Hand-over after the visit to a packing-cell builder

They need a four-cup vacuum gripper for a small collaborative arm. It moves flat, airtight lids and panels between trays. They would take 500 a year.

**The work**
- Payload is 2.5 kg with the part hanging level, at twice its weight in holding force. It is 1.25 kg with the part upright or in fast moves, at four times.
- The smallest part is 200 mm square, and all cups must land on it.
- Corner heights vary by up to 5 mm from part to part. Some parts also have fixed steps of up to 8 mm, set by hand at changeover.
- Grip within 0.5 s, and tell the controller that a part is held.
- If the 24 V fails, the part must stay held.

**The arm**
- Wrist flange is ISO 9409-1-50-4-M6.
- The wrist carries 3 kg in all, so the tool there may weigh 500 g.
- Flange to part: 100 mm at most.
- From the front, the tool and its own hoses stay inside a 250 mm square. Supply lines are excepted.
- The forearm is a plain 60 mm tube without threads. Anything on it may stand 40 mm proud.
- A collision can push any one cup mount toward the arm with 140 N, the arm's force limit under ISO/TS 15066. Nothing may break or shift.

**Supplies**
- Filtered air at 4 to 6 bar in 6 mm hose, at most 40 L/min of free air.
- One four-pin M8 controller lead: 24 V, 0 V, one output, one input, 200 mA in all.
- Dry indoor hall, 10 to 40 °C.

**Money**
- Selling price is under 1,200 euros, with no more than 5,000 euros for tooling before the first delivery.

---

The payload sets the cups. 2.5 kg weighs 24.5 N, or 6.1 N a cup, so twice the weight needs 12.3 N from each. A stock 22 mm bellows cup is rated at 14 N at -60 kPa. Four hold 56 N, which is 2.3 times the level load and 4.6 times the 12.3 N of the upright one. With 1.5 folds the cup gives 6 mm of stroke, enough for the 5 mm of variation. A flat cup would seal on three corners and miss the fourth.

The folds are 23.5 mm across. On a 155 mm square they span 178.5 mm, which leaves about 11 mm to each edge of the smallest part.

**Making vacuum with 40 L/min and 200 mA**

A motor pump would do without the air hose, but 200 mA at 24 V is 4.8 W, which runs only a small pump, and the cell has air. I use an ejector. A choked nozzle passes about 11.8 L/min of free air per mm² and bar absolute. A 0.7 mm nozzle at 6 bar gauge takes 0.385 x 7 x 11.8 = 32 L/min. A 1.0 mm nozzle would take 65, which is over the limit.

The catalogue has such a unit with its vacuum switch built in: 16 L/min of suction, -88 kPa, about 36 g. Designing our own housing means moulds, and even a modest set would use up the 5,000 euros. So the ejector is bought complete, and its switch gives the part-held signal.

A solenoid valve must start and stop the air. I pick a 5/2 valve with a return spring, because the outlet I plug decides what happens at rest. The normally open outlet feeds the ejector, so the coil is energised only to let go. The other way round would save air between parts but drop the part in a power cut. Coil and switch take about 3.5 W, or 0.15 A.

**Keeping the wrist light**

Frame, posts, cups, ejector and fittings come to about 400 g by estimate. The valve with its housing, fittings and plugs is another 230 g. Together they make 630 g, over the limit, so the valve goes back on the forearm. There it lies flat: 7 mm of saddle over the tube's crown and a 28 mm shroud make 35 mm. On its edge the valve is 9 mm taller, and 44 mm would be too much. A 25 mm hook-and-loop strap runs through the saddle and round the arm, since the tube has no threads.

The ejector stays on the tool, flat on the frame's face between the cups. It is 16 mm thick and the lips stand 58.5 mm out, so it is well clear of the work.

**A plate that is also the manifold**

The frame has to join four posts to the flange and share one vacuum between them. A 4 mm aluminium plate of this outline weighs 152 cm² x 0.4 cm x 2.7 = 164 g, which is acceptable. It has no room for an air channel, though, so it would need a separate manifold block and four clamp blocks. Printed in nylon powder, PA12, the frame is one piece with no tooling. It is an X, 178 mm each way and 8 mm thick, with a hub that brings it to 16 mm at the flange.

A channel 4 mm wide and 7 mm high runs in a ring round the wrist screws, with a short spur to each of four rear ports. The feed port is at the lower edge. An opposite port at the upper edge lets the loose powder be blown out and is then plugged. Printed nylon is porous, so the frame is dipped in thin lacquer.

I could carry the air on through the arms into the posts. Each post would then need a sliding seal in the unsplit part of its bore. With the post set 8 mm out, only 1 mm of shank is left there. Short 6 x 4 mm tubes do the job instead, cut long enough for a post to be out 10 mm and turned 30 degrees. Straight fittings 20 mm long, pointing outward, with a 15 mm bend, would reach about 122 mm from the centre and nearly fill the 250 mm square. Swivelling elbows turn the tubes back behind the plate, within about 110 mm.

The collision load sizes the arms. 140 N on a post 109.6 mm from the centre gives 140 x (109.6 - 62) = 6.7 N m at 62 mm out, where the rib is still low. The section modulus there is about 300 mm³, so the stress is about 22 MPa, roughly half of what PA12 bears. The rib climbs to 9.7 mm at the boss as the plate narrows to 20 mm.

Nylon doesn't hold a screw's preload. An M6 at 4 N m pulls about 3.3 kN. Under its head that is 3,300 / 44 = 75 MPa, and the frame would creep until the screw is loose. Each screw therefore passes through a stainless sleeve that carries the preload to the flange. The sleeve is 0.05 mm short of the wrist face, so its head nips the nylon first and then the steel meets the flange.

**Setting a post by hand**

Each post is turned from 12 mm aluminium hexagon with a 10 mm shank. A set screw would mark the shank and hold at one point. I split the boss instead, with one slit along the post and one across it over the outer half, and close it with an M3 screw and a captive nut. The screw heads face up and down, clear of the tubes. The ears are 4 mm thick. At 0.25 N m, with fresh threadlocker on its thread and its head rubbing on nylon, the screw gives about 250 N, or 250 / 16.4 = 15 MPa under its head. The freed collar is 10 mm high, and a shank 20 mm long still fills it with the post 8 mm out. I estimate 210 N of grip. When the post is pushed home, its shoulder takes the load.

**Making and assembling it**

Frame, saddle and shroud print in one build. The frame's post bores, sleeve bores and dowel hole are then reamed and its sleeve seats spot-faced. Posts and sleeves are turned from bar. Everything else is bought.

The frame gets its sleeves, dowel, inserts and manifold fittings, then the posts with cups and elbows. It is bolted to the wrist before the ejector goes on, because the ejector overhangs the wrist screws. Taking the tool off therefore means removing two M3 screws first. On the valve, the supply elbow goes in before the silencer on its coil side, or a spanner has no room. The shroud carries a wired loom with M8 connectors, so the valve and the sensor cable change without soldering. A cable tie on the shroud takes the supply tube's pull.

**Against the brief**

- Payload: met on the cups' rating, 2.3 times level and 4.6 times upright at -60 kPa. That the ejector reaches this on 4 bar is to be tested.
- 200 mm part: met, 178.5 mm over the cups.
- Height variation: met, 6 mm of bellows stroke.
- Height steps: met, 10 mm of post setting.
- Grip in 0.5 s: 26 cm³ at 16 L/min, slowing as vacuum builds, takes about 0.1 s to -60 kPa. To be tested with the valve and tubes.
- Part-held signal: met by the ejector's switch while there is air, once taught on a real part. If the air fails, the signal drops, even once a check valve holds the part, and the robot must then set it down.
- Held without 24 V: met while there is air. There is no reservoir or check valve, so a loss of air lets the part go, and a falling panel can hurt someone beside the arm. Before release a check valve must go between ejector and frame, with a vent valve to let the part go, opened by air from the 5/2 valve's plugged outlet; whether a lid then stays up long enough to be set down is to be tested.
- Flange: met, four M6 on 50 mm with pilot and dowel.
- Wrist mass: about 400 g by estimate, to be weighed with the check and vent valves added.
- Flange to part: met, 74.5 mm with the posts home and 84.5 mm at 10 mm out.
- 250 mm square: met with the posts and elbows as set, about 220 mm with the hoses. With the posts turned 30 degrees, to be tested.
- Height on the forearm: met, 35 mm over the crown for the shroud and 36 mm off the tube for the sensor cable's plug. A straight plug would leave sideways and end about 42 mm off, with the cable's bend beyond it, so the plug is angled and its cable leaves along the arm. Its top lies 39.5 mm beside the arm's axis and 53 mm above it, which is 66 mm away, less the tube's 30. The socket is turned in its round hole to suit before its nut is tightened. The model shows cable and supply tube rising freely to the tool; on the arm a second strap, still to be added to the parts, must hold them down along it, and the slack that the wrist joints need is to be tested there.
- 140 N collision: the arms hold at about 22 MPa. The grip of a drawn-out post, 210 N by estimate, is to be tested, also after the nylon has relaxed. Losing a third of the preload brings it down to 140 N, and nylon can lose that much, so spacer rings under the shoulders, not drawn yet, must carry the load at each step.
- Air: met, 32 L/min at 6 bar.
- Current: met, 0.15 A. The vent valve is opened by air because a second 3 W coil would add 0.125 A.
- Hall conditions: to be tested, above all the clamps' grip at 40 °C.
- Price and tooling: not costed. Quotes for 500 a year have to be set against the 1,200 and 5,000 euros. The bought ejector, mould-free printing and parts turned from bar serve both.

The model still lacks the check valve, the vent valve, the spacer rings and the second strap. The valves' place on the tool, the air tube that opens the vent and the time it takes to let a part go have to be worked out.

Two more weak spots remain. The lacquer has to seal every frame, so each one gets a leak test. The valve unit is held by strap friction alone and can creep along a smooth forearm. It needs a thin rubber pad under the saddle, also missing from the model, and a pull test on the arm.

design.py (build123d, millimetres) builds the pieces and their assembly, and ends with product, the parts list, where each made piece names the folder of its shop programs. Its other words: bodies: what moves as one, the first standing still; joins: how the copies of a body hold; joints: a tree, each at 0 in the pose drawn; holds_by: the pair that keeps a setting, or hand, or load; springs: their two ends; cables: drawn only; order: each copy with the way it comes from, and how far; show: about six seconds of the product at work; stands: false if it is held, hung or bolted down; mounted: what a wall, door or bench holds; comes_out: pulls right out; flexes: a piece that bends as the hinge; slings: cloth or cord fast to two bodies; part_of: the larger machine; carries: the load of its use; yearly: how many are made in a year; spec: the ratings, loads, sizes and flows of such a product; turn: leaves its place by turning; drives: what moves each axis; tools: tool points with their payload; tolerances: datums, sizes and fits that matter, by piece. Part 1 of 2:

FILE: design.py
"""Four-cup vacuum gripper for a collaborative arm: printed X frame with a manifold, bought ejector with vacuum switch, valve unit."""

import math

from build123d import *


# Tool coordinates: origin in the middle of the frame's face, X along the ejector, Y up, Z toward the work.
TOOL_HEIGHT = 285  # the wrist's axis over the floor
TOOL = Pos(0, 0, TOOL_HEIGHT) * Rot(90, 0, 0)
UP = (Align.CENTER, Align.CENTER, Align.MIN)
DOWN = (Align.CENTER, Align.CENTER, Align.MAX)

# Standard sizes
M3, M3_CLEAR, M3_COUNTERBORE = 3, 3.4, 6.2
M5, M5_PITCH, M5_DRILL = 5, 0.8, 4.2
M6, M6_CLEAR, M6_COUNTERBORE = 6, 6.6, 11.5
M8, M8_PITCH = 8, 1  # IEC 61076-2-104 sensor connector
G18, G18_PITCH = 9.728, 0.907  # ISO 228 G1/8
SOCKET_HEADS = {M3: (5.5, 2.5), M6: (10, 5)}  # ISO 4762: head, key
BUTTON_HEAD_D, BUTTON_HEAD_H, BUTTON_HEAD_KEY = 5.7, 1.65, 2  # ISO 7380 M3
NUT_AF, NUT_H = 5.5, 2.4  # ISO 4032 M3
INSERT_WALL, PORT_INSERT_L, SCREW_INSERT_L, SCREW_INSERT_HOLE = 0.5, 5, 6, 8  # heat-set inserts
TUBE_D, TUBE_BORE = 6, 4
PRINT_PLAY = 0.3
DRILL_POINT = 118
DRAFT = 1
LEAD_IN, THREAD_CHAMFER, CORNER_ANGLE = 0.4, 0.6, 30

# Frame
CUP_PITCH = 155
WAIST = 97
PLATE_T, PLATE_EDGE_R = 8, 2
BOSS_D, BOSS_H, BOSS_EDGE_R, BOSS_ROOT_R = 23, 13, 1.5, 1.2
POST_RECESS_D, POST_RECESS_DEPTH = 14.5, 1
ARM_ANGLES = (45, 135, 225, 315)
ARM_R = CUP_PITCH / math.sqrt(2)
RIB_W, RIB_FLANK, RIB_SINK = 7.5, 9, 0.05
RIB_TOE, RIB_HEEL = (52, 0.25, 0.15, 0.15), (102, 10.5, 2.5, 1.3)  # distance from the middle, height, radius at the root, radius at the crest
CROSS_SLIT_Z, SLIT_W, CROSS_SLIT_BACK = 1.5, 1, 1
CLAMP_OFFSET, CLAMP_Z = 8, 7.5
CLAMP_SEAT, CLAMP_SCREW_L = 4.5, 12
NUT_POCKET_AF = NUT_AF + 0.1
CLAMP_HANDS = (1, -1, 1, -1)  # screw heads face up and down, clear of the tubes

# Wrist face, ISO 9409-1-50-4-M6
BOLT_CIRCLE, FLANGE_D, FLANGE_RECESS_D, PILOT_H, PILOT_RECESS = 50, 63, 31.5, 3, (24, 7)
PILOT_D = FLANGE_RECESS_D - PRINT_PLAY
HUB_T, HUB_FOOT_D, HUB_TOP_D, HUB_STEP = 16, 84, 77, 2
MOUNT_SEAT, MOUNT_SCREW_L = 6.5, 16
SLEEVE_D, SLEEVE_PRESS, SLEEVE_HEAD_D, SLEEVE_HEAD_T = 9.5, 0.06, 11, 1
SLEEVE_SHORT = 0.05  # the head nips its spot-faced seat, then the sleeve meets the wrist and takes the screw's preload
SLEEVE_L = HUB_T - MOUNT_SEAT - SLEEVE_HEAD_T - SLEEVE_SHORT
DOWEL_D, DOWEL_L, DOWEL_DEPTH, DOWEL_HOLE_D = 6, 14, 9, 5.95

# Manifold
RING_R, RING_W, RING_H, RING_Z, RING_CORNER_R = 35, 4, 7, -7, 1.5
CHANNEL_D, SPUR_Z = 4, -5
BRANCH_PORT_R, BRANCH_SEAT_Z, BRANCH_PORT_DEPTH, PORT_BOSS_D = 48, -12, 9.5, 12
EDGE_PORT_Y, EDGE_PORT_Z, EDGE_PORT_DEPTH = 49, -8, 7

# Post
POST_AF, POST_HEX_L = 12, 19
POST_D, POST_PLAY, POST_SHANK_L = 10, 0.06, 20  # shank
POST_SEAT_Z, POST_PORT_Z = BOSS_H - POST_RECESS_DEPTH, 10
POST_TAP_DEPTH, POST_DRILL_DEPTH = 7.5, 12
POST_PORT_TAP_DEPTH, POST_PORT_DRILL_DEPTH = 7.6, 9
POST_TRAVEL, POST_TURN = 10, 30

# The cup's M5 nipple with its captive gasket
NIPPLE_AF, NIPPLE_HEX_L = 8, 3.5
GASKET_D, GASKET_T = 8, 1
GASKET_BORE = 4.6  # snapped over the thread into its relief
NIPPLE_THREAD_L, NIPPLE_RELIEF_D, NIPPLE_RELIEF_W, NIPPLE_BORE = 7, 3.9, 1.5, 2.2
BARB_STEM_D, BARB_STEM_L, BARB_D, BARB_LAND, BARB_TIP_D, BARB_L = 5, 5, 6.5, 0.6, 4.5, 7.5

# Bellows cup, 1.5 folds
CUP_H, CUP_LIP_D, CUP_FOLD_D, CUP_WAIST_D, CUP_NECK_D = 23, 22.5, 23.5, 12, 10
CUP_NECK_L, CUP_FOLD_Z, CUP_FOLD_BAND, CUP_WAIST_Z, CUP_WAIST_BAND = 7.5, 14.3, 2, 19, 1
CUP_FOLD_R, CUP_WAIST_R, CUP_NECK_R = 1.5, 0.7, 1.5
CUP_WALL, CUP_LIP_T, CUP_STRETCH = 1.3, 0.6, 0.6
CUP_STROKE, CUP_TILT = 6, 12
NIPPLE_Z = POST_HEX_L + GASKET_T
CUP_Z = NIPPLE_Z + NIPPLE_HEX_L

# Push-in elbows and the port plug
ELBOW_AF, ELBOW_HEX_H = 8, 4
ELBOW_THREAD_L, ELBOW_BORE, ELBOW_SPIGOT = 4, 2.5, (4.6, 3.5)
ELBOW_RISE, ELBOW_NECK_D, ELBOW_BODY_D, ELBOW_SHOULDER, ELBOW_L = 5.5, 8, 10.5, (4, 5.5), 15
COLLAR_D, COLLAR_T, COLLAR_GAP, COLLAR_SLEEVE = 10, 1, 0.6, (7.6, 3.5)
COLLET_BARB_D, COLLET_BARB_L = 8.4, 1.2
ELBOW_REACH, TUBE_GRIP = ELBOW_L + COLLAR_GAP + COLLAR_T, 10.5
PLUG_AF, PLUG_H = 8, 2.5

# Ejector, bought as one unit with its vacuum switch: origin on the nozzle's axis over the vacuum port
EJECTOR_DROP = 6.5
EJECTOR_L, EJECTOR_W, EJECTOR_BULGE, EJECTOR_TOP, EJECTOR_BOTTOM = 38, 16, 2, 18, -9
EJECTOR_CORNER_R = 1
EJECTOR_SCREW_PITCH, EJECTOR_SCREW_Y, EJECTOR_SCREW_L = 24, 7, 22
BARREL_D, EXHAUST_X, INLET_X = 13.5, -28.5, 30
VACUUM_BARREL_D, VACUUM_Y, FLUTE_W, FLUTE_TOP, FLUTE_DEPTH = 15.5, -14, 16.5, -0.5, 3
CORING_X, CORING_TOP, CORING_WALL = 10, -3.5, 1.1
DIMPLE_D, DIMPLE_DEPTH, DIMPLE_Y, DIMPLE_Z = 3, 0.8, 14, -2.5
EXHAUST_TAP_DEPTH = 7.5  # G1/8
RELEASE_RING_D, RELEASE_RING_T, RELEASE_RING_GAP = 11, 1.5, 1.5
RELEASE_RING_REACH = RELEASE_RING_GAP + RELEASE_RING_T
CONNECTOR_Y, CONNECTOR_X, CONNECTOR_PAD_D = 13.5, 21.5, 8.6

# The ejector's air ways; its nozzle inserts, seals and electronics are left undrawn
JET_D, JET_L, NOZZLE_GAP, NOZZLE_NOSE_D = 0.7, 2.5, 1.5, 2.4
CHAMBER_D, CHAMBER_L, SUCTION_Y = 5, 4.5, -1.4
THROAT_D, THROAT_L, DIFFUSER_D = 1.5, 4, 3.5

# Silencer, G1/8
SILENCER_AF, SILENCER_HEX_H, SILENCER_H, SILENCER_TIP_D = 13, 3, 7, 10
SILENCER_THREAD_L, SILENCER_BORE = 6, 5
SINTER_D, SINTER_T, PORE_D = 8.5, 2, 0.7

# The ejector's switch: cover, window, teach button, M8 plug; the cable's plug
COVER_H, COVER_EDGE_H, COVER_EDGE_R, COVER_SEAM = 2.2, 0.8, 0.7, 0.3
LED_AT, LIGHT_PIPE_D = (1, 4.2), 2.5
LIGHT_PIPE_FOOT = (3.5, 1)
BUTTON_AT, BUTTON_D, BUTTON_PROUD, BUTTON_HOLE, BUTTON_SINK = (-13, 0), 3.5, 0.8, 4.2, 1
SHELL_NECK_D, SHELL_SHANK_L, SHELL_FLANGE_T, SHELL_THREAD_L, SHELL_BORE = 6.5, 4, 1, 5.5, 5.5
SHELL_COLLAR_D = 7.7
PIN_D, PIN_L, TAIL_D, TAIL_L = 1, 4, 0.7, 3.5
M8_PINS = {3: ((1.7, 0), (0, 1.7), (-1.7, 0)), 4: ((1.7, -0.5), (1.08, 1.45), (-1.7, -0.5), (-1.08, 1.45))}  # IEC 61076-2-104, keyed by their pattern
M8_SOCKET_PINS = {3: (1, 4, 3), 4: (1, 2, 3, 4)}  # their numbers, seen on a socket's face
M8_PLUG_PINS = {3: (3, 4, 1), 4: (3, 4, 1, 2)}  # and on a plug's, which is its mirror image
COUPLING_D, COUPLING_L, CABLE_PLUG_D, CABLE_PLUG_L, CABLE_D = 9.4, 7, 10, 22, 3.3
PLUG_GRIP = ((CABLE_PLUG_D, 1.5), (8.8, 2.5), (8.4, 8), (6.4, 15), (6.4, 17), (7, 18), (7, 20))  # diameter, place along the axis
COUPLING_LIP, PLUG_COLLAR_D, PLUG_COLLAR_T, PLUG_NOSE_D, PLUG_NOSE_L = 1, 7.4, 1, 5.4, 8
PLUG_Z = SHELL_FLANGE_T + SHELL_THREAD_L + PLUG_COLLAR_T + COUPLING_LIP
CORE_D, CONTROL_CABLE_END = 1, (0, -45, 47)

# 5/2 valve: X along the spool toward the coil, outlets at +Y, mounting face at Z = 0
VALVE_L, VALVE_H, VALVE_W, VALVE_PORT_DEPTH = 60, 27, 18, 8
VALVE_OUTLET_X, VALVE_EXHAUST_X, VALVE_WAY_PITCH, VALVE_WAY_D = 9.5, 16, 8, 3
VALVE_HOLE_D, VALVE_HOLE_PITCH, VALVE_HOLE_Y = 3.3, 16, -9
SPOOL_D, SPOOL_PLAY, SPOOL_WAIST_D, SPOOL_LAND, SPOOL_LANDS, SPOOL_STROKE = 8, 0.04, 4, 3, (-21, -5.5, 10.5, 26), 5
VALVE_CAP_L, VALVE_SPRING_D, VALVE_SPRING_WIRE, VALVE_SPRING_SEAT = 5, 6.5, 0.6, 3.5
PILOT_L, PILOT_PISTON_L, PILOT_WAY_D = 12, 8, 1.2
COIL_L, COIL_H, PLUNGER_D, PLUNGER_L, PLUNGER_LIFT = 26, 26, 6, 10, 0.6
G18_AF, G18_HEX_H, G18_THREAD_L, G18_PLUG_H = 13, 7, 6, 3
COIL_PLUG, COIL_PLUG_KEY, COIL_PLUG_DEPTH, COIL_PLUG_PITCH, COIL_PLUG_GRIP = (6, 4.5, 8), (2, 0.8), 4.5, 2.5, 0.05

# Valve shroud and strap, further back on the arm
VALVE_X, VALVE_Y = -140, 125
SHROUD_ENDS, SHROUD_W, SHROUD_H, SHROUD_WALL, SHROUD_R = (-38, 104), 33, 28, 2, 5
SHROUD_WINDOW, SHROUD_SCREW_SEAT, SHROUD_SCREW_L, SHROUD_BOSS_D = (50, 18.5), 20, 25, 9
ARM_D, SADDLE_T, SADDLE_DEPTH, SADDLE_INSERT_HOLE = 60, 7, 10.5, 7
STRAP_X, STRAP_W, STRAP_T, STRAP_Z, STRAP_PLAY = 30, 25, 1.5, -4, 0.3
END_SCREW_AT = (94, -11)
VENT_X, VENT_PITCH, VENT_COUNT, VENT = 55, 5, 5, (2, 18)
PANEL_HOLE, PANEL_FLANGE_D, PANEL_NUT_AF, PANEL_NUT_H = 8.3, 11, 10, 2
TIE_X, TIE_W, TIE_T, TIE_HEAD = 42, 2.5, 1, (4.5, 4.5, 3.5)  # cable tie that takes the supply tube's pull
TIE_Y, TIE_POST_L, TIE_BRIDGE = VALVE_H / 2 + G18_HEX_H + ELBOW_RISE, 9, 2.5

# M8 panel socket for the sensor cable, rear mount, and that cable's plug
SOCKET_X, SOCKET_Z, SOCKET_HOLE = 82, 13, 10.3
SOCKET_D, SOCKET_PITCH = 10, 0.75
SOCKET_FACE, SOCKET_TAIL, SOCKET_DEPTH, SOCKET_CUP_L = 8, 7, 7, 3
SOCKET_FLANGE_D, SOCKET_FLANGE_T, SOCKET_NUT_AF, SOCKET_NUT_H = 13, 2, 12, 2.5
SOCKET_CONTACT_D, SCREW_RING_L = 1.4, 5
ANGLED_PLUG_D, ANGLED_PLUG_H = 8.8, 12  # a straight plug would stand more than 40 mm off the arm
ANGLED_OUTLET_D, ANGLED_OUTLET_L, ANGLED_OUTLET_Z = 8.4, 16, 7.5

# Settings: each post's side port about the post, its elbow about the port, the manifold elbows about their ports
POST_ANGLES = (33, 131, 229, 327)
POST_ELBOW_ANGLES = (44, 64, 46, 45)
BRANCH_ELBOW_ANGLES = (52, 161, 252, 352)
FEED_ELBOW_ANGLE = 20

# Runs of the tubes and the cable between their fittings, in tool coordinates
BRANCH_RUNS = (
    [(71, 93, -16), (60, 64, -29)],
    [(-104, 70, 9), (-81, 49, -12)],
    [(-63, -100, -6), (-45, -83, -23)],  # behind the frame
    [(97, -61, -7), (78, -43, -27)],
)
VACUUM_RUN = [(-6, -39, 11), (-32, -55, 22), (-43, -63, 12), (-39, -65, -9)]
SUPPLY_RUN = [(66, -15, 5), (106, -49, -13), (119, -92, -49), (79, -125, -91), (14, -120, -109), (-44, -116, -115)]
CABLE_RUN = [(77, -6, 6), (99, -46, -4), (103, -89, -41), (71, -123, -77), (11, -125, -99), (-45, -123, -109)]
SENSOR_RUN = [(-53, -179, -111), (-39, -184, -111), (-26, -189, -112), (-21, -201, -112), (-26, -213, -112)]  # from the wrap round to the angled plug

# Runs of the loom in the shroud, in the valve's coordinates; the coil's three leads lie in a loop over the coil
LOOM_RUNS = {
    "+24 V": [(90, -3, 11), (84, -2, 14)],
    "signal": [(91, 0, 11), (86, 0, 12)],
    "command": [(92, -1, 14), (85, 3, 22), (68, 7, 24), (50, 9, 24), (46, 3, 23), (49, -1, 22), (70, 1, 22), (78, 1, 15)],
    "0 V": [(90, -2, 7), (84, -10, 17), (67, -10, 24), (48, -12, 24), (46, -8, 23), (50, -3, 23), (70, -3, 23), (79, -3, 14)],
    "sensor 0 V": [(80, -5, 12), (74, -9, 20), (50, -10, 20), (49, -6, 20), (51, -2, 19), (71, -1, 20), (77, -1, 14)],
}

# Braided wrap that holds supply tube and sensor cable together down the forearm
WRAP_TOP, WRAP_WALL, WRAP_PITCH = -138, 0.6, (TUBE_D + CABLE_D) / 2
WRAP_L = 28


def tan(degrees):
    return math.tan(math.radians(degrees))


def cone_depth(wide, narrow=0, angle=DRILL_POINT):
    """Length of a drill's cone between two diameters."""
    return (wide - narrow) / 2 / tan(angle / 2)


def half_section(*points):
    """The section of a round piece from (diameter, z) pairs, to revolve about Z."""
    with BuildSketch(Plane.XZ) as section:
        Polygon(*[(d / 2, z) for d, z in points], align=None)
    return section.sketch


def hexagon(across_flats, z=0):
    """A hexagon at height z with a flat toward +X."""
    with BuildSketch(Plane.XY.offset(z)) as section:
        RegularPolygon(across_flats / 2, 6, major_radius=False, rotation=30)
    return section.sketch


def corner_cone(across_flats):
    """The chamfer on a hexagon's corners: its diameter at the face and beyond the corners, and its depth there."""
    land, beyond = across_flats - LEAD_IN, across_flats * 1.2
    return land, beyond, (beyond - land) / 2 * tan(CORNER_ANGLE)


def corner_chamfers(across_flats, z0, z1):
    """Sections that, revolved, take the corners off both ends of a hexagon."""
    land, beyond, drop = corner_cone(across_flats)
    return [half_section((land, z), (beyond, z), (beyond, z + way * drop)) for z, way in ((z0, 1), (z1, -1))]


# ---------------------------------------------------------------- frame

def rib_section(x, height, root_r, crest_r):
    """A rib's section with its rounded crest, and the blends at its root, whose foot lies in the plate."""
    half, lean = RIB_W / 2, height * tan(RIB_FLANK)
    foot = half + 1.5 * root_r
    side = [(foot, -1), (foot, -RIB_SINK), (half, -RIB_SINK), (half - lean, height)]
    with BuildSketch(Plane.YZ.offset(x)) as section:
        Polygon(*side, *[(-y, z) for y, z in reversed(side)], align=None)
        fillet(section.vertices().filter_by(lambda v: abs(abs(v.X) - half) < 0.001), root_r)
        fillet(section.vertices().group_by(Axis.Y)[-1], crest_r)
    return section.sketch


def make_rib():
    """One arm's rib along +X: a wedge with sloping flanks that climbs to the boss."""
    sections = [rib_section(*RIB_TOE), rib_section(*RIB_HEEL)]
    with BuildPart() as rib:
        loft(sections, ruled=True)
    return rib.part


def at_boss_root(edge):
    """An edge where plate or rib meets a tip boss."""
    middle = edge @ 0.5
    off_axis = math.hypot(abs(middle.X) - CUP_PITCH / 2, abs(middle.Y) - CUP_PITCH / 2)
    return abs(off_axis - BOSS_D / 2) < 0.01 and 0.01 - PLATE_EDGE_R < middle.Z < RIB_HEEL[1] and math.hypot(middle.X, middle.Y) < ARM_R - 2


def make_clamp_cuts():
    """What a clamp's screw and nut take out of the boss: the screw's hole and counterbore, and the nut's pocket. Origin at the screw's height."""
    with BuildPart() as cuts:
        with Locations(Plane((CLAMP_OFFSET, 0, 0), x_dir=(1, 0, 0), z_dir=(0, 1, 0))):
            Cylinder(M3_CLEAR / 2, BOSS_D)
            with Locations((0, 0, CLAMP_SEAT)):
                Cylinder(M3_COUNTERBORE / 2, BOSS_D / 2, align=UP)
        with BuildSketch(Plane((CLAMP_OFFSET, -CLAMP_SEAT, 0), x_dir=(1, 0, 0), z_dir=(0, -1, 0))):  # the nut's flats lie on the two thick walls
            RegularPolygon(NUT_POCKET_AF / 2, 6, major_radius=False)
            Rectangle(BOSS_D / 2, NUT_POCKET_AF, align=(Align.MIN, Align.CENTER))
        extrude(amount=BOSS_D / 2)
    return cuts.part


def make_frame():
    half, boss_r = CUP_PITCH / 2, BOSS_D / 2
    drop = half - WAIST / 2
    scallop_r = (half**2 + drop**2 - boss_r**2) / (2 * (boss_r + drop))  # touches both bosses
    boss_centre, scallop_centre = Vector(half, half), Vector(0, WAIST / 2 + scallop_r)
    touch = boss_centre + (scallop_centre - boss_centre).normalized() * boss_r
    tip = boss_centre + boss_centre.normalized() * boss_r
    port_d = M5 + 2 * INSERT_WALL
    arms = lambda radius: PolarLocations(radius, len(ARM_ANGLES), ARM_ANGLES[0])
    rib, clamp_cuts = make_rib(), make_clamp_cuts()
    with BuildPart() as frame:
        # Plate and bosses
        with BuildSketch():
            with BuildLine():
                for quarter in range(4):
                    turn = lambda x, y: Vector(x, y).rotate(Axis.Z, 90 * quarter)
                    ThreePointArc(turn(touch.Y, touch.X), turn(tip.X, tip.Y), turn(touch.X, touch.Y))
                    ThreePointArc(turn(touch.X, touch.Y), turn(0, WAIST / 2), turn(-touch.X, touch.Y))
            make_face()
        extrude(amount=-PLATE_T)
        fillet(frame.edges().filter_by(Plane.XY), PLATE_EDGE_R)
        with Locations((0, 0, -PLATE_T / 2)), arms(ARM_R):
            Cylinder(boss_r, BOSS_H + PLATE_T / 2, align=UP)
        fillet(frame.edges().group_by(Axis.Z)[-1], BOSS_EDGE_R)
        with arms(0):
            add(rib)
        fillet(frame.edges().filter_by(at_boss_root), BOSS_ROOT_R)

        # Hub with the wrist face, and the bosses of the six ports
        recess_d, recess_depth = PILOT_RECESS
        face, end = -HUB_T, -HUB_T - PILOT_H
        revolve(half_section(
            (0, -PLATE_T), (HUB_FOOT_D, -PLATE_T), (HUB_TOP_D, face + HUB_STEP), (FLANGE_D, face + HUB_STEP), (FLANGE_D, face),
            (PILOT_D, face), (PILOT_D, end + LEAD_IN), (PILOT_D - 2 * LEAD_IN, end), (recess_d, end),
            (recess_d, end + recess_depth), (0, end + recess_depth)), Axis.Z)
        with BuildSketch(Plane.XY.offset(-PLATE_T)):
            with arms((RING_R + BRANCH_PORT_R) / 2):
                SlotCenterToCenter(BRANCH_PORT_R - RING_R, PORT_BOSS_D)
        extrude(amount=BRANCH_SEAT_Z + PLATE_T)
        edge_ports = [Plane((0, side * EDGE_PORT_Y, EDGE_PORT_Z), z_dir=(0, side, 0)) for side in (1, -1)]
        with Locations(*edge_ports):
            Cylinder(PORT_BOSS_D / 2 - INSERT_WALL, EDGE_PORT_Y - RING_R, align=DOWN)

        # Manifold: a ring round the bolts, four spurs, a feed port below and a cleaning port above
        with BuildSketch(Plane.XZ):
            with Locations((RING_R, RING_Z)):
                RectangleRounded(RING_W, RING_H, RING_CORNER_R)
        revolve(axis=Axis.Z, mode=Mode.SUBTRACT)
        with Locations((0, 0, SPUR_Z)), arms((RING_R + BRANCH_PORT_R) / 2):
            Cylinder(CHANNEL_D / 2, BRANCH_PORT_R - RING_R, rotation=(0, 90, 0), mode=Mode.SUBTRACT)
        with Locations((0, 0, BRANCH_SEAT_Z)), arms(BRANCH_PORT_R):
            Cylinder(port_d / 2, BRANCH_PORT_DEPTH, align=UP, mode=Mode.SUBTRACT)
        with Locations(*edge_ports):
            Hole(CHANNEL_D / 2, EDGE_PORT_Y - RING_R)
            Hole(port_d / 2, EDGE_PORT_DEPTH)

        # Wrist screws, dowel, ejector inserts
        with arms(BOLT_CIRCLE / 2):
            CounterBoreHole(SLEEVE_D / 2, M6_COUNTERBORE / 2, MOUNT_SEAT + SLEEVE_HEAD_T)
        with Locations((0, BOLT_CIRCLE / 2, -HUB_T)):
            Cylinder(DOWEL_HOLE_D / 2, DOWEL_DEPTH, align=UP, mode=Mode.SUBTRACT)
            with Locations((0, 0, DOWEL_DEPTH)):
                Cone(DOWEL_HOLE_D / 2, 0, cone_depth(DOWEL_HOLE_D), align=UP, mode=Mode.SUBTRACT)
        with Locations((0, EJECTOR_SCREW_Y - EJECTOR_DROP, 0)), GridLocations(EJECTOR_SCREW_PITCH, 0, 2, 1):
            Hole(M3 / 2 + INSERT_WALL, SCREW_INSERT_HOLE)

        # Post clamps
        with Locations((0, 0, BOSS_H)), arms(ARM_R):
            Hole(POST_RECESS_D / 2, POST_RECESS_DEPTH)
        with Locations((0, 0, POST_SEAT_Z)), arms(ARM_R):
            CounterSinkHole(POST_D / 2, POST_D / 2 + LEAD_IN, counter_sink_angle=90)
        with Locations((0, 0, CROSS_SLIT_Z)), arms(ARM_R - CROSS_SLIT_BACK):
            Box(BOSS_D, 2 * BOSS_D, SLIT_W, align=(Align.MIN, Align.CENTER, Align.CENTER), mode=Mode.SUBTRACT)
        with Locations((0, 0, CROSS_SLIT_Z)), arms(ARM_R):
            Box(BOSS_D, SLIT_W, BOSS_H, align=(Align.MIN, Align.CENTER, Align.MIN), mode=Mode.SUBTRACT)
        with Locations(*CLAMPS):
            add(clamp_cuts, mode=Mode.SUBTRACT)
    return frame.part


def make_crush_sleeve():
    """Origin under the head; the shank is knurled."""
    with BuildPart() as sleeve:
        Cylinder((SLEEVE_D + SLEEVE_PRESS) / 2, SLEEVE_L, align=DOWN)
        chamfer(sleeve.edges().sort_by(Axis.Z)[0], LEAD_IN)
        Cylinder(SLEEVE_HEAD_D / 2, SLEEVE_HEAD_T, align=UP)
        chamfer(sleeve.edges().sort_by(Axis.Z)[-1], LEAD_IN / 2)
        Hole(M6_CLEAR / 2)
    return sleeve.part


# ---------------------------------------------------------------- posts

def make_post():
    """Origin on the shoulder, cup at +Z, side port at +X."""
    shank = POST_D - POST_PLAY
    with BuildPart() as post:
        extrude(hexagon(POST_AF), POST_HEX_L)
        for corners in corner_chamfers(POST_AF, 0, POST_HEX_L):
            revolve(corners, Axis.Z, mode=Mode.SUBTRACT)
        Cylinder(shank / 2, POST_SHANK_L, align=DOWN)
        chamfer(post.edges().sort_by(Axis.Z)[0], 2 * LEAD_IN)
        for place, tapped, drilled in ((Plane.XY.offset(POST_HEX_L), POST_TAP_DEPTH, POST_DRILL_DEPTH),
                                       (Plane((POST_AF / 2, 0, POST_PORT_Z), z_dir=(1, 0, 0)), POST_PORT_TAP_DEPTH, POST_PORT_DRILL_DEPTH)):
            port = half_section((0, 0), (M5, 0), (M5, -tapped), (M5_DRILL, -tapped), (M5_DRILL, -drilled), (0, -drilled - cone_depth(M5_DRILL)))
            revolve(place * port, Axis(place.origin, place.z_dir), mode=Mode.SUBTRACT)
    return post.part


# ---------------------------------------------------------------- bought: suction cups

def make_cup_nipple():
    """Origin under the hexagon, barb at +Z."""
    barb, tip = NIPPLE_HEX_L + BARB_STEM_L, -NIPPLE_THREAD_L
    with BuildPart() as nipple:
        extrude(hexagon(NIPPLE_AF), NIPPLE_HEX_L)
        for corners in corner_chamfers(NIPPLE_AF, 0, NIPPLE_HEX_L):
            revolve(corners, Axis.Z, mode=Mode.SUBTRACT)
        revolve(half_section(
            (0, tip), (M5 - 2 * THREAD_CHAMFER, tip), (M5, tip + THREAD_CHAMFER), (M5, -NIPPLE_RELIEF_W), (NIPPLE_RELIEF_D, -NIPPLE_RELIEF_W), (NIPPLE_RELIEF_D, 0), (0, 0)), Axis.Z)
        revolve(half_section(
            (0, NIPPLE_HEX_L), (BARB_STEM_D, NIPPLE_HEX_L), (BARB_STEM_D, barb), (BARB_D, barb), (BARB_D, barb + BARB_LAND),
            (BARB_TIP_D, NIPPLE_HEX_L + BARB_L), (0, NIPPLE_HEX_L + BARB_L)), Axis.Z)
        Hole(NIPPLE_BORE / 2)
    return nipple.part


def cup_inside():
    """The cup's inner face as (radius, z), from the lip down to the neck, which is stretched over the barb."""
    grip, recess = (BARB_STEM_D - CUP_STRETCH) / 2, (BARB_D - CUP_STRETCH / 2) / 2
    fold, waist, shoulder = CUP_FOLD_D / 2 - CUP_WALL, CUP_WAIST_D / 2 - CUP_WALL, CUP_NECK_L + CUP_WALL / 2
    return [(CUP_LIP_D / 2 - CUP_LIP_T, CUP_H), (waist, CUP_WAIST_Z + CUP_WAIST_BAND), (waist, CUP_WAIST_Z - CUP_WAIST_BAND),
            (fold, CUP_FOLD_Z + CUP_FOLD_BAND / 4), (fold, CUP_FOLD_Z - CUP_FOLD_BAND / 4), (recess + CUP_WALL, shoulder + CUP_WALL / 2),
            (recess + 0.1, shoulder), (recess, BARB_STEM_L), (grip, BARB_STEM_L), (grip, LEAD_IN)]


def make_bellows_cup():
    """Origin at the end of the neck, lip at +Z."""
    neck, fold, waist, lip = CUP_NECK_D / 2, CUP_FOLD_D / 2, CUP_WAIST_D / 2, CUP_LIP_D / 2
    with BuildPart() as cup:
        with BuildSketch(Plane.XZ) as wall:
            Polygon(((BARB_STEM_D - CUP_STRETCH) / 2 + LEAD_IN, 0), (neck, 0), (neck + CUP_NECK_L * tan(DRAFT), CUP_NECK_L),
                    (fold, CUP_FOLD_Z - CUP_FOLD_BAND / 2), (fold, CUP_FOLD_Z + CUP_FOLD_BAND / 2),
                    (waist, CUP_WAIST_Z - CUP_WAIST_BAND / 2), (waist, CUP_WAIST_Z + CUP_WAIST_BAND / 2),
                    (lip, CUP_H - CUP_LIP_T), (lip, CUP_H), *cup_inside(), align=None)
            fillet(wall.vertices().filter_by(lambda v: abs(v.X - fold) < 0.01), CUP_FOLD_R)
            fillet(wall.vertices().filter_by(lambda v: abs(v.X - waist) < 0.01), CUP_WAIST_R)
            fillet(wall.vertices().filter_by(lambda v: abs(v.Y - CUP_NECK_L) < 0.01), CUP_NECK_R)
        revolve(axis=Axis.Z)
    return cup.part


# ---------------------------------------------------------------- bought: ejector with vacuum switch

def ejector_outline():
    """The housing's plan, with bowed ends."""
    x, y = EJECTOR_L / 2, EJECTOR_W / 2
    with BuildSketch() as plan:
        with BuildLine():
            for side in (1, -1):
                ThreePointArc((side * x, -side * y), (side * (x + EJECTOR_BULGE), 0), (side * x, side * y))
                Line((side * x, side * y), (-side * x, side * y))
        make_face()
        fillet(plan.vertices(), EJECTOR_CORNER_R)
    return plan.sketch


def level(y):
    """A plane across the housing at height y, facing up."""
    return Plane((0, y, 0), x_dir=(1, 0, 0), z_dir=(0, 1, 0))


def push_in_port(mouth, inward):
    """(diameter, place along the axis) of a port for 6 mm tube, from the tube's stop out to the mouth."""
    tube_stop = RELEASE_RING_REACH - TUBE_GRIP
    return [(d, mouth - inward * z) for d, z in ((TUBE_BORE, tube_stop), (TUBE_D, tube_stop), *collet_room(0))]


def make_end_coring():
    """The two pockets under the barrel at the +X end, with a rib between them."""
    end = EJECTOR_L / 2 + EJECTOR_BULGE
    low = EJECTOR_BOTTOM + CORING_WALL
    with BuildPart() as coring:
        with BuildSketch(Plane.YZ.offset(end)):
            with Locations(((low + CORING_TOP) / 2, 0)), GridLocations(0, (EJECTOR_W - CORING_WALL) / 2, 1, 2):
                Rectangle(CORING_TOP - low, (EJECTOR_W - 3 * CORING_WALL) / 2)
        extrude(amount=CORING_X - end, taper=DRAFT / 2)
        with Locations(Plane.YZ.offset(end)):
            Cone(BARREL_D / 2 + (end - CORING_X) * tan(DRAFT / 2), BARREL_D / 2, end - CORING_X, align=DOWN, mode=Mode.SUBTRACT)
    return coring.part


def make_switch_cover():
    """The top of the unit's body: origin on its seam, crown at +Z, the light pipe toward -Y."""
    with BuildPart() as cover:
        extrude(ejector_outline(), COVER_H + 1)
        with BuildSketch(Plane.YZ):
            with BuildLine():
                crown = ThreePointArc((-EJECTOR_W / 2 - 0.1, COVER_EDGE_H), (0, COVER_H), (EJECTOR_W / 2 + 0.1, COVER_EDGE_H))
                Polyline(crown @ 1, (EJECTOR_W / 2 + 0.1, 0), (-EJECTOR_W / 2 - 0.1, 0), crown @ 0)
            make_face()
        extrude(amount=EJECTOR_L, both=True, mode=Mode.INTERSECT)
        fillet(cover.faces().sort_by(Axis.Z)[-1].edges(), COVER_EDGE_R)
        with Locations((LED_AT[0], -LED_AT[1])):
            Hole(LIGHT_PIPE_D / 2)
        with Locations((BUTTON_AT[0], -BUTTON_AT[1], COVER_H - BUTTON_SINK)):  # teach button
            Cylinder(BUTTON_HOLE / 2, COVER_H, align=UP, mode=Mode.SUBTRACT)
            Cylinder(BUTTON_D / 2, BUTTON_SINK + BUTTON_PROUD, align=UP)
        chamfer(cover.edges().sort_by(Axis.Z)[-1], LEAD_IN / 2)
    return cover.part


def make_ejector_housing():
    """The unit's body: inlet at +X, exhaust at -X, vacuum port below, the switch's plug over the inlet."""
    along_x = lambda section: Plane.YZ * section
    gap, chamber, tapped = NOZZLE_GAP / 2, CHAMBER_L / 2, EXHAUST_X + EXHAUST_TAP_DEPTH
    coring, cover, top = make_end_coring(), make_switch_cover(), level(EJECTOR_TOP)
    with BuildPart() as housing:
        # Body, its underside drafted both ways from the parting
        extrude(level(EJECTOR_BOTTOM) * ejector_outline(), EJECTOR_TOP - EJECTOR_BOTTOM)
        for side in (1, -1):
            split(bisect_by=Plane((0, EJECTOR_BOTTOM, 0), z_dir=(0, 1, -side * tan(DRAFT))), keep=Keep.TOP)
        for side in (1, -1):
            with BuildSketch(Plane.XY.offset(side * EJECTOR_W / 2)):
                with Locations((0, FLUTE_TOP)):
                    Rectangle(FLUTE_W, EJECTOR_W, align=(Align.CENTER, Align.MAX))
            extrude(amount=FLUTE_DEPTH, dir=(0, 0, -side), taper=2 * DRAFT, mode=Mode.SUBTRACT)
        for turn in (0, 180):
            add(coring, rotation=(0, turn, 0), mode=Mode.SUBTRACT)

        # The switch's cover with its seam, and the room of the light pipe's foot
        with BuildSketch(top):
            add(ejector_outline())
            offset(amount=-COVER_SEAM, mode=Mode.SUBTRACT)
        extrude(amount=-COVER_SEAM, mode=Mode.SUBTRACT)
        with Locations(top):
            add(cover)
            with Locations((LED_AT[0], -LED_AT[1])):
                Cylinder(LIGHT_PIPE_FOOT[0] / 2, LIGHT_PIPE_FOOT[1], align=DOWN, mode=Mode.SUBTRACT)

        # Barrels, and the connector's pad and seat
        slim = lambda x: BARREL_D - 2 * (abs(x) - EJECTOR_L / 2 - EJECTOR_BULGE) * tan(DRAFT / 2)
        for root, end in ((-EJECTOR_L / 2, EXHAUST_X), (EJECTOR_L / 2, INLET_X)):
            revolve(along_x(half_section((0, root), (slim(root), root), (slim(end), end), (0, end))), Axis.X)
        with Locations(level(VACUUM_Y)):
            Cylinder(VACUUM_BARREL_D / 2, FLUTE_TOP - VACUUM_Y + 1, align=UP)
        with Locations(Plane((CONNECTOR_X, CONNECTOR_Y, 0), z_dir=(1, 0, 0))):
            Cylinder(CONNECTOR_PAD_D / 2, CONNECTOR_X - EJECTOR_L / 2, align=DOWN)
            Hole(SHELL_NECK_D / 2, SHELL_SHANK_L)
            with Locations((0, 0, -SHELL_SHANK_L)):
                Cylinder(SHELL_COLLAR_D / 2, SHELL_FLANGE_T, align=UP, mode=Mode.SUBTRACT)

        # Along the nozzle's axis: exhaust thread, diffuser, throat, suction chamber, jet, inlet port
        revolve(along_x(half_section(
            (0, EXHAUST_X), (G18, EXHAUST_X), (G18, tapped), (DIFFUSER_D, tapped), (THROAT_D, -gap - THROAT_L), (THROAT_D, -gap),
            (NOZZLE_NOSE_D, -gap), (NOZZLE_NOSE_D, -chamber), (CHAMBER_D, -chamber), (CHAMBER_D, chamber), (NOZZLE_NOSE_D, chamber), (NOZZLE_NOSE_D, gap),
            (JET_D, gap), (JET_D, gap + JET_L), (TUBE_BORE, gap + JET_L + cone_depth(TUBE_BORE, JET_D)),
            *push_in_port(INLET_X, -1), (0, INLET_X))), Axis.X, mode=Mode.SUBTRACT)

        # Vacuum port, from below into the suction chamber
        revolve(level(0) * half_section((0, SUCTION_Y), (TUBE_BORE, SUCTION_Y), *push_in_port(VACUUM_Y, 1), (0, VACUUM_Y)), Axis.Y, mode=Mode.SUBTRACT)

        # Screw holes and the dimple in the end face
        with Locations(Plane((-EJECTOR_L / 2 - EJECTOR_BULGE, DIMPLE_Y, DIMPLE_Z), z_dir=(-1, 0, 0))):
            Hole(DIMPLE_D / 2, DIMPLE_DEPTH)
        with Locations((0, EJECTOR_SCREW_Y)), GridLocations(EJECTOR_SCREW_PITCH, 0, 2, 1):
            Hole(M3_CLEAR / 2)
    return housing.part


# ---------------------------------------------------------------- valve shroud

def shroud_plan(inset=0):
    start, end = SHROUD_ENDS
    with BuildSketch() as plan:
        with Locations(((start + end) / 2, 0)):
            RectangleRounded(end - start - 2 * inset, SHROUD_W - 2 * inset, SHROUD_R - inset)
    return plan.sketch


def valve_screws(z):
    return [(side * VALVE_HOLE_PITCH / 2, VALVE_HOLE_Y, z) for side in (1, -1)]


def shroud_screws(z):
    return [*valve_screws(z), (*END_SCREW_AT, z)]


def make_valve_saddle():
    start, end = SHROUD_ENDS
    with BuildPart() as saddle:
        extrude(shroud_plan(), -SADDLE_DEPTH)
        with Locations((0, 0, -SADDLE_T - ARM_D / 2)):
            Cylinder(ARM_D / 2, 2 * (end - start), rotation=(0, 90, 0), mode=Mode.SUBTRACT)
        with Locations((STRAP_X, 0, STRAP_Z)):
            Box(STRAP_W + 2 * STRAP_PLAY, SHROUD_W, STRAP_T + 2 * STRAP_PLAY, align=UP, mode=Mode.SUBTRACT)
        with Locations(*shroud_screws(0)):
            Hole(M3 / 2 + INSERT_WALL, SADDLE_INSERT_HOLE)
    return saddle.part


def make_valve_shroud():
    end = SHROUD_ENDS[1]
    with BuildPart() as shroud:
        extrude(shroud_plan(), SHROUD_H)
        fillet(shroud.edges().group_by(Axis.Z)[-1], SHROUD_WALL)
        extrude(shroud_plan(SHROUD_WALL), SHROUD_H - SHROUD_WALL, mode=Mode.SUBTRACT)
        with BuildSketch(Plane.XZ):
            RectangleRounded(SHROUD_WINDOW[0], 2 * SHROUD_WINDOW[1], SHROUD_WALL)
        extrude(amount=SHROUD_W, both=True, mode=Mode.SUBTRACT)
        with Locations(*valve_screws(VALVE_W)):
            Cylinder(SHROUD_BOSS_D / 2, SHROUD_H - SHROUD_WALL - VALVE_W, align=UP)
        with Locations(END_SCREW_AT):
            Cylinder(SHROUD_BOSS_D / 2, SHROUD_H - SHROUD_WALL, align=UP)
        with Locations(*shroud_screws(SHROUD_H)):
            CounterBoreHole(M3_CLEAR / 2, M3_COUNTERBORE / 2, SHROUD_H - SHROUD_SCREW_SEAT)
        with BuildSketch(Plane.XY.offset(SHROUD_H)):  # vents over the coil
            with Locations((VENT_X, 0)), GridLocations(VENT_PITCH, 0, VENT_COUNT, 1):
                SlotOverall(VENT[1], VENT[0], rotation=90)
        extrude(amount=-SHROUD_WALL, mode=Mode.SUBTRACT)
        with Locations(Plane((end, 0, VALVE_W / 2), z_dir=(1, 0, 0))):
            Hole(PANEL_HOLE / 2, SHROUD_WALL)
        with Locations(Plane((SOCKET_X, SHROUD_W / 2, SOCKET_Z), z_dir=(0, 1, 0))):
            Hole(SOCKET_HOLE / 2, SHROUD_WALL)
        with Locations(Plane((TIE_X, TIE_Y - TUBE_D / 2, VALVE_W / 2), x_dir=(1, 0, 0), z_dir=(0, 1, 0))):  # post with an eye for the tube's tie
            Box(TIE_POST_L, TUBE_D, TIE_Y - TUBE_D / 2 - SHROUD_W / 2, align=DOWN)
            with Locations((0, 0, -TIE_BRIDGE)):
                Box(TIE_W + 1, TUBE_D, TIE_T + 1, align=DOWN, mode=Mode.SUBTRACT)
    return shroud.part


# ---------------------------------------------------------------- bought: fasteners and seals

def make_socket_screw(d, length):
    head, key = SOCKET_HEADS[d]
    with BuildPart() as screw:
        revolve(half_section((0, -length), (0.8 * d, -length), (d, 0.1 * d - length), (d, 0), (head, 0), (head, 0.9 * d), (head - 0.2 * d, d), (0, d)), Axis.Z)
        extrude(hexagon(key, d), -0.55 * d, mode=Mode.SUBTRACT)
    return screw.part


def make_clamp_screw():
    rim, crown = BUTTON_HEAD_H / 6, BUTTON_HEAD_KEY * 0.6
    with BuildPart() as screw:
        with BuildSketch(Plane.XZ):
            with BuildLine():
                Polyline((crown, BUTTON_HEAD_H), (0, BUTTON_HEAD_H), (0, 0), (BUTTON_HEAD_D / 2, 0), (BUTTON_HEAD_D / 2, rim))
                RadiusArc((BUTTON_HEAD_D / 2, rim), (crown, BUTTON_HEAD_H), -M3)
            make_face()
        revolve(axis=Axis.Z)
        Cylinder(M3 / 2, CLAMP_SCREW_L, align=DOWN)
        chamfer(screw.edges().sort_by(Axis.Z)[0], M3 / 10)
        extrude(hexagon(BUTTON_HEAD_KEY, BUTTON_HEAD_H), -BUTTON_HEAD_KEY / 2, mode=Mode.SUBTRACT)
    return screw.part


def make_nut(thread_d, across_flats, height):
    with BuildPart() as nut:
        extrude(hexagon(across_flats), height)
        for corners in corner_chamfers(across_flats, 0, height):
            revolve(corners, Axis.Z, mode=Mode.SUBTRACT)
        Hole(thread_d / 2)
    return nut.part


def make_insert(d, length):
    with BuildPart() as insert:
        Cylinder(d / 2 + INSERT_WALL, length, align=DOWN)
        Hole(d / 2)
    return insert.part


def make_dowel():
    with BuildPart() as dowel:
        Cylinder(DOWEL_D / 2, DOWEL_L, align=UP)
        chamfer(dowel.edges().filter_by(GeomType.CIRCLE), DOWEL_D / 10)
    return dowel.part


def make_gasket():
    with BuildPart() as gasket:
        Cylinder(GASKET_D / 2, GASKET_T, align=UP)
        Hole(GASKET_BORE / 2)
    return gasket.part


def make_cable_tie():
    """Origin on the tube's axis, which runs along X; drawn tight round the tube and the bridge of the post below it."""
    r, low = TUBE_D / 2, -TUBE_D / 2 - TIE_BRIDGE
    with BuildPart() as tie:
        with BuildSketch(Plane.YZ):
            with BuildLine():
                Polyline((0, r), (low, r), (low, -r), (0, -r))
                ThreePointArc((0, -r), (r, 0), (0, r))
            inside = make_face()
            offset(amount=TIE_T)
            add(inside, mode=Mode.SUBTRACT)
        extrude(amount=TIE_W / 2, both=True)
        with Locations((0, -r, r)):
            Box(*TIE_HEAD, align=UP)
    return tie.part


def make_strap():
    """A hook-and-loop band through the saddle and round the arm, along X."""
    centre, radius = Vector(0, -SADDLE_T - ARM_D / 2), ARM_D / 2
    corner = Vector(SHROUD_W / 2 + STRAP_PLAY, STRAP_Z)
    reach = corner - centre
    angle = math.atan2(reach.Y, reach.X) - math.acos(radius / reach.length)
    touch = centre + Vector(math.cos(angle), math.sin(angle)) * radius
    with BuildPart() as strap:
        with BuildSketch(Plane.YZ):
            with BuildLine():
                Polyline(touch, corner, (-corner.X, corner.Y), (-touch.X, touch.Y))
                ThreePointArc((-touch.X, touch.Y), (0, centre.Y - radius), touch)
            inside = make_face()
            offset(amount=STRAP_T)
            add(inside, mode=Mode.SUBTRACT)
        extrude(amount=STRAP_W / 2, both=True)
    return strap.part


# ---------------------------------------------------------------- bought: air fittings and tubes

def make_elbow_stud(thread, thread_l, across_flats, hex_h):
    spigot_d, spigot_l = ELBOW_SPIGOT
    with BuildPart() as stud:
        extrude(hexagon(across_flats), hex_h)
        for corners in corner_chamfers(across_flats, 0, hex_h):
            revolve(corners, Axis.Z, mode=Mode.SUBTRACT)
        Cylinder(thread / 2, thread_l, align=DOWN)
        Cylinder(spigot_d / 2, hex_h + spigot_l, align=UP)
        Hole(ELBOW_BORE / 2)
    return stud.part


def collet_room(mouth):
    """The groove that keeps a collet in its fitting, from the tube's seat out to the mouth."""
    sleeve_d, sleeve_l = COLLAR_SLEEVE
    floor, ledge = mouth - sleeve_l - COLLAR_GAP, mouth - sleeve_l + COLLET_BARB_L
    return [(TUBE_D, floor), (COLLET_BARB_D, floor), (COLLET_BARB_D, ledge), (sleeve_d, ledge), (sleeve_d, mouth)]


def make_elbow_body():
    """Origin where its two axes cross, stud at -Z, tube from +X."""
    spigot_d, spigot_l = ELBOW_SPIGOT
    neck_end, shoulder_end = ELBOW_SHOULDER
    tube_stop = ELBOW_REACH - TUBE_GRIP
    with BuildPart() as body:
        with BuildSketch(Plane.XZ):
            Rectangle(ELBOW_NECK_D / 2, ELBOW_RISE, align=(Align.MIN, Align.MAX))
            Circle(ELBOW_NECK_D / 2)
            split(bisect_by=Plane.YZ)
        revolve(axis=Axis.Z)
        revolve(Plane.YZ * half_section((0, 0), (ELBOW_NECK_D - 0.4, 0), (ELBOW_NECK_D, neck_end), (ELBOW_BODY_D, shoulder_end),
                                        (ELBOW_BODY_D, ELBOW_L - LEAD_IN), (ELBOW_BODY_D - 2 * LEAD_IN, ELBOW_L), (0, ELBOW_L)), Axis.X)
        revolve(Plane.YZ * half_section((0, -ELBOW_BORE / 2), (ELBOW_BORE + 0.5, -ELBOW_BORE / 2), (ELBOW_BORE + 0.5, tube_stop), (TUBE_D, tube_stop),
                                        *collet_room(ELBOW_L), (0, ELBOW_L)), Axis.X, mode=Mode.SUBTRACT)
        with Locations((0, 0, -ELBOW_RISE)):
            Cylinder(spigot_d / 2, spigot_l, align=UP, mode=Mode.SUBTRACT)
            Cylinder(ELBOW_BORE / 2 - 0.05, ELBOW_RISE, align=UP, mode=Mode.SUBTRACT)
    return body.part


def make_collet(ring_d, ring_t, gap):
    """The release ring with its sleeve; origin on the fitting's mouth, tube from +Z."""
    sleeve_d, sleeve_l = COLLAR_SLEEVE
    with BuildPart() as collet:
        revolve(half_section((TUBE_D, -sleeve_l), (sleeve_d, -sleeve_l), (COLLET_BARB_D, COLLET_BARB_L - sleeve_l), (sleeve_d, COLLET_BARB_L - sleeve_l),
                             (sleeve_d, gap), (ring_d, gap), (ring_d, gap + ring_t - 0.3), (ring_d - 0.6, gap + ring_t), (TUBE_D + 0.6, gap + ring_t), (TUBE_D, gap + ring_t - 0.3)), Axis.Z)
    return collet.part


def make_plug(thread, thread_l, across_flats, height):
    with BuildPart() as plug:
        extrude(hexagon(across_flats), height)
        for corners in corner_chamfers(across_flats, 0, height):
            revolve(corners, Axis.Z, mode=Mode.SUBTRACT)
        Cylinder(thread / 2, thread_l, align=DOWN)
        extrude(hexagon(thread / 2, height), -height, mode=Mode.SUBTRACT)
    return plug.part

def make_silencer_shell():
    with BuildPart() as shell:
        extrude(hexagon(SILENCER_AF), SILENCER_HEX_H)
        for corners in corner_chamfers(SILENCER_AF, 0, SILENCER_HEX_H):
            revolve(corners, Axis.Z, mode=Mode.SUBTRACT)
        Cylinder(G18 / 2, SILENCER_THREAD_L, align=DOWN)
        revolve(half_section((0, SILENCER_HEX_H), (SILENCER_AF - 0.6, SILENCER_HEX_H), (SILENCER_AF - 1, SILENCER_HEX_H + 2),
                             (SILENCER_TIP_D, SILENCER_H), (0, SILENCER_H)), Axis.Z)
        with Locations((0, 0, SILENCER_H)):
            CounterBoreHole(SILENCER_BORE / 2, SINTER_D / 2, SINTER_T)
    return shell.part


def make_silencer_element():
    with BuildPart() as element:
        with BuildSketch():
            Circle(SINTER_D / 2)
            for ring, count in enumerate((1, 6, 12)):  # the open pores
                with PolarLocations(ring * SINTER_D / 6.8, count, 15 * ring):
                    Circle(PORE_D / 2, mode=Mode.SUBTRACT)
        extrude(amount=-SINTER_T)
    return element.part


def make_wrap():
    """Origin on the tube's axis at the top end, running toward +Z, the cable at +X."""
    lean = math.degrees(math.acos((TUBE_D - CABLE_D) / (TUBE_D + CABLE_D)))
    with BuildPart() as wrap:
        with BuildSketch():
            for wall, mode in ((WRAP_WALL, Mode.ADD), (0, Mode.SUBTRACT)):
                with BuildLine():
                    round_tube = CenterArc((0, 0), TUBE_D / 2 + wall, lean, 360 - 2 * lean)
                    round_cable = CenterArc((WRAP_PITCH, 0), CABLE_D / 2 + wall, -lean, 2 * lean)
                    Line(round_tube @ 1, round_cable @ 0)
                    Line(round_cable @ 1, round_tube @ 0)
                make_face(mode=mode)
        extrude(amount=WRAP_L)
    return wrap.part


def make_tube(start, run, end, wrap=None, tied=0):
    """A tube from one fitting's mouth (a place whose Z points out) along its run, and straight through a wrap, to another's, before which it is tied straight; in tool coordinates."""
    (a, out_a), (mouth_b, out_b) = [(mouth.position, mouth.z_axis.direction) for mouth in (start, end)]
    b = mouth_b + out_b * tied
    with BuildPart() as tube:
        for d, depth, mode in ((TUBE_D, TUBE_GRIP, Mode.ADD), (TUBE_BORE, TUBE_GRIP + 1, Mode.SUBTRACT)):
            with BuildLine():
                Line(a - out_a * depth, a)
                if wrap:
                    along = wrap.z_axis.direction
                    straight = Line(wrap.position, wrap.position + along * WRAP_L)
                    Spline(a, *run, straight @ 0, tangents=(out_a, along), tangent_scalars=(1, 1))
                    Spline(straight @ 1, b, tangents=(along, -out_b), tangent_scalars=(1, 1))
                else:
                    Spline(a, *run, b, tangents=(out_a, -out_b), tangent_scalars=(1, 1))
                Line(b, mouth_b - out_b * depth)
            with BuildSketch(Plane(a - out_a * depth, z_dir=out_a)):
                Circle(d / 2)
            sweep(mode=mode)
    return tube.part


# ---------------------------------------------------------------- bought: electrics

def make_connector_shell(shank):
    """M8 panel plug: origin on its insert's face, cable from +Z; shank is its outside from the rear up to the coupling thread."""
    end, insulator = SHELL_FLANGE_T + SHELL_THREAD_L, make_connector_insert()
    with BuildPart() as shell:
        revolve(half_section((SHELL_BORE, -SHELL_SHANK_L), *shank, (M8, end), (SHELL_BORE, end)), Axis.Z)
        add(insulator, mode=Mode.SUBTRACT)
    return shell.part


def make_switch_shell():
    """The ejector's own plug: a flange before the housing's wall and a collar behind it."""
    wall = SHELL_FLANGE_T - SHELL_SHANK_L
    return make_connector_shell([(SHELL_COLLAR_D, -SHELL_SHANK_L), (SHELL_COLLAR_D, wall), (SHELL_NECK_D, wall), (SHELL_NECK_D, 0),
                                 (CONNECTOR_PAD_D, 0), (CONNECTOR_PAD_D, SHELL_FLANGE_T), (M8, SHELL_FLANGE_T)])


def make_control_shell():
    """Rear mount: the flange lies inside the shroud, and the nut runs on the coupling thread."""
    seat = SHELL_FLANGE_T - SHELL_SHANK_L
    return make_connector_shell([(PANEL_FLANGE_D, -SHELL_SHANK_L), (PANEL_FLANGE_D, seat), (M8, seat)])


def make_connector_insert():
    with BuildPart() as insert:
        Cylinder(SHELL_BORE / 2, SHELL_SHANK_L, align=DOWN)
        Cylinder(SHELL_BORE / 2 + 0.2, SHELL_SHANK_L / 4, align=DOWN)
    return insert.part


def make_switch_contacts():
    """The three pins of the ejector's plug."""
    with BuildPart() as contacts:
        with Locations(*M8_PINS[3]):
            Cylinder(PIN_D / 2, PIN_L, align=UP)
    return contacts.part


def make_control_contacts():
    """Four pins with solder cups behind them."""
    with BuildPart() as contacts:
        with Locations(*M8_PINS[4]):
            Cylinder(PIN_D / 2, PIN_L, align=UP)
            with Locations((0, 0, -SHELL_SHANK_L)):
                Cylinder(TAIL_D / 2, TAIL_L, align=DOWN)
    return contacts.part


def make_socket_shell():
    """M8 panel socket: origin on the shroud's inner face, cable from +Z."""
    insulator = make_socket_insert()
    with BuildPart() as shell:
        with Locations((0, 0, -SOCKET_TAIL)):
            Cylinder(SOCKET_D / 2, SOCKET_TAIL + SOCKET_FACE, align=UP)
        chamfer(shell.edges().sort_by(Axis.Z)[-1], LEAD_IN)
        Cylinder(SOCKET_FLANGE_D / 2, SOCKET_FLANGE_T, align=DOWN)
        Hole(M8 / 2)
        add(insulator, mode=Mode.SUBTRACT)
    return shell.part


def make_socket_insert():
    with BuildPart() as insert:
        with Locations((0, 0, -SOCKET_TAIL)):
            Cylinder(M8 / 2, SOCKET_TAIL + SOCKET_FACE - SOCKET_DEPTH, align=UP)
            Cylinder(PLUG_NOSE_D / 2, SOCKET_TAIL + SOCKET_FACE, align=UP)
        Cylinder(M8 / 2 + 0.2, SOCKET_FLANGE_T, align=DOWN)
        with Locations(*M8_PINS[3]):
            Hole(SOCKET_CONTACT_D / 2)
    return insert.part


def make_socket_contacts():
    with BuildPart() as contacts:
        with Locations((0, 0, SOCKET_FACE)), Locations(*M8_PINS[3]):
            Cylinder(SOCKET_CONTACT_D / 2, SOCKET_FACE + SOCKET_TAIL + SOCKET_CUP_L, align=DOWN)
            Hole(PIN_D / 2, SOCKET_DEPTH)
    return contacts.part


def make_coupling_screw():
    """The ring that screws the sensor cable's plug into the socket; origin on the socket's face."""
    with BuildPart() as screw:
        Cylinder(COUPLING_D / 2, SCREW_RING_L, align=UP)
        chamfer(screw.edges().filter_by(GeomType.CIRCLE), 0.3)
        Cylinder(M8 / 2, SHELL_THREAD_L, align=DOWN)
        Hole(SHELL_BORE / 2)
    return screw.part


def make_cable_end():
    """The moulded, angled M8 plug with pins: origin at the end of the coupling screw, pins at -Z, cable at +Y."""
    with BuildPart() as plug:
        revolve(half_section((0, 0), (CABLE_PLUG_D, 0), *PLUG_GRIP[:2], (ANGLED_PLUG_D, ANGLED_PLUG_H - 2),
                             (ANGLED_PLUG_D - 3, ANGLED_PLUG_H), (0, ANGLED_PLUG_H)), Axis.Z)
        with Locations(Plane((0, 0, ANGLED_OUTLET_Z), z_dir=(0, 1, 0))):
            Cone(ANGLED_OUTLET_D / 2, (CABLE_D + 1.2) / 2, ANGLED_OUTLET_L, align=UP)
        Cylinder(PLUG_NOSE_D / 2, SCREW_RING_L, align=DOWN)
        with Locations((0, 0, -SCREW_RING_L)), Locations(*M8_PINS[3]):
            Cylinder(PIN_D / 2, PIN_L, align=DOWN)
    return plug.part


def make_coil_plug(tight=0):
    """Origin on the coil's end face, leads at +Z; a rib keys it. Its header in the coil is narrower by tight."""
    width, height, length = COIL_PLUG
    with BuildPart() as plug:
        with BuildSketch(Plane.XY.offset(-COIL_PLUG_DEPTH)):
            Rectangle(width - tight, height)
            with Locations((0, height / 2)):
                Rectangle(*COIL_PLUG_KEY, align=(Align.CENTER, Align.MIN))
        extrude(amount=length)
    return plug.part


def make_coupling_nut():
    with BuildPart() as nut:
        Cylinder(COUPLING_D / 2, COUPLING_L, align=UP)
        chamfer(nut.edges().filter_by(GeomType.CIRCLE), 0.3)
        Hole(SHELL_BORE / 2)
        Cylinder(M8 / 2, COUPLING_L - COUPLING_LIP, align=UP, mode=Mode.SUBTRACT)
    return nut.part


def make_cable_plug(count):
    """The moulded M8 socket: origin at the end of the coupling nut, cable at +Z."""
    with BuildPart() as plug:
        revolve(half_section((0, 0), (CABLE_PLUG_D, 0), *PLUG_GRIP, (CABLE_D + 1.2, CABLE_PLUG_L), (0, CABLE_PLUG_L)), Axis.Z)
        Cylinder(PLUG_NOSE_D / 2, PLUG_NOSE_L, align=DOWN)
        with Locations((0, 0, -COUPLING_LIP)):
            Cylinder(PLUG_COLLAR_D / 2, PLUG_COLLAR_T, align=DOWN)
        with Locations((0, 0, -PLUG_NOSE_L)), Locations(*M8_PINS[count]):
            Cylinder(PIN_D / 2, PIN_L, align=UP, mode=Mode.SUBTRACT)
    return plug.part


def make_light_pipe():
    with BuildPart() as pipe:
        Cylinder(LIGHT_PIPE_D / 2, COVER_H, align=DOWN)
        fillet(pipe.edges().sort_by(Axis.Z)[-1], 0.6)
        with Locations((0, 0, -COVER_H)):
            Cylinder(LIGHT_PIPE_FOOT[0] / 2, LIGHT_PIPE_FOOT[1], align=DOWN)
    return pipe.part


# ---------------------------------------------------------------- bought: 5/2 valve

SPOOL_AXIS = Plane((0, 0, VALVE_W / 2), x_dir=(0, 1, 0), z_dir=(1, 0, 0))
VALVE_PORTS = {  # x of the port, x of its way into the spool's bore, side
    "supply": (0, 0, -1),
    "ejector": (VALVE_OUTLET_X, VALVE_WAY_PITCH, 1),  # the normally open outlet
    "spare": (-VALVE_OUTLET_X, -VALVE_WAY_PITCH, 1),
    "ejector exhaust": (VALVE_EXHAUST_X, 2 * VALVE_WAY_PITCH, -1),
    "spare exhaust": (-VALVE_EXHAUST_X, -2 * VALVE_WAY_PITCH, -1),
}
COIL_END = SPOOL_AXIS.offset(VALVE_L / 2 + PILOT_L + COIL_L).location
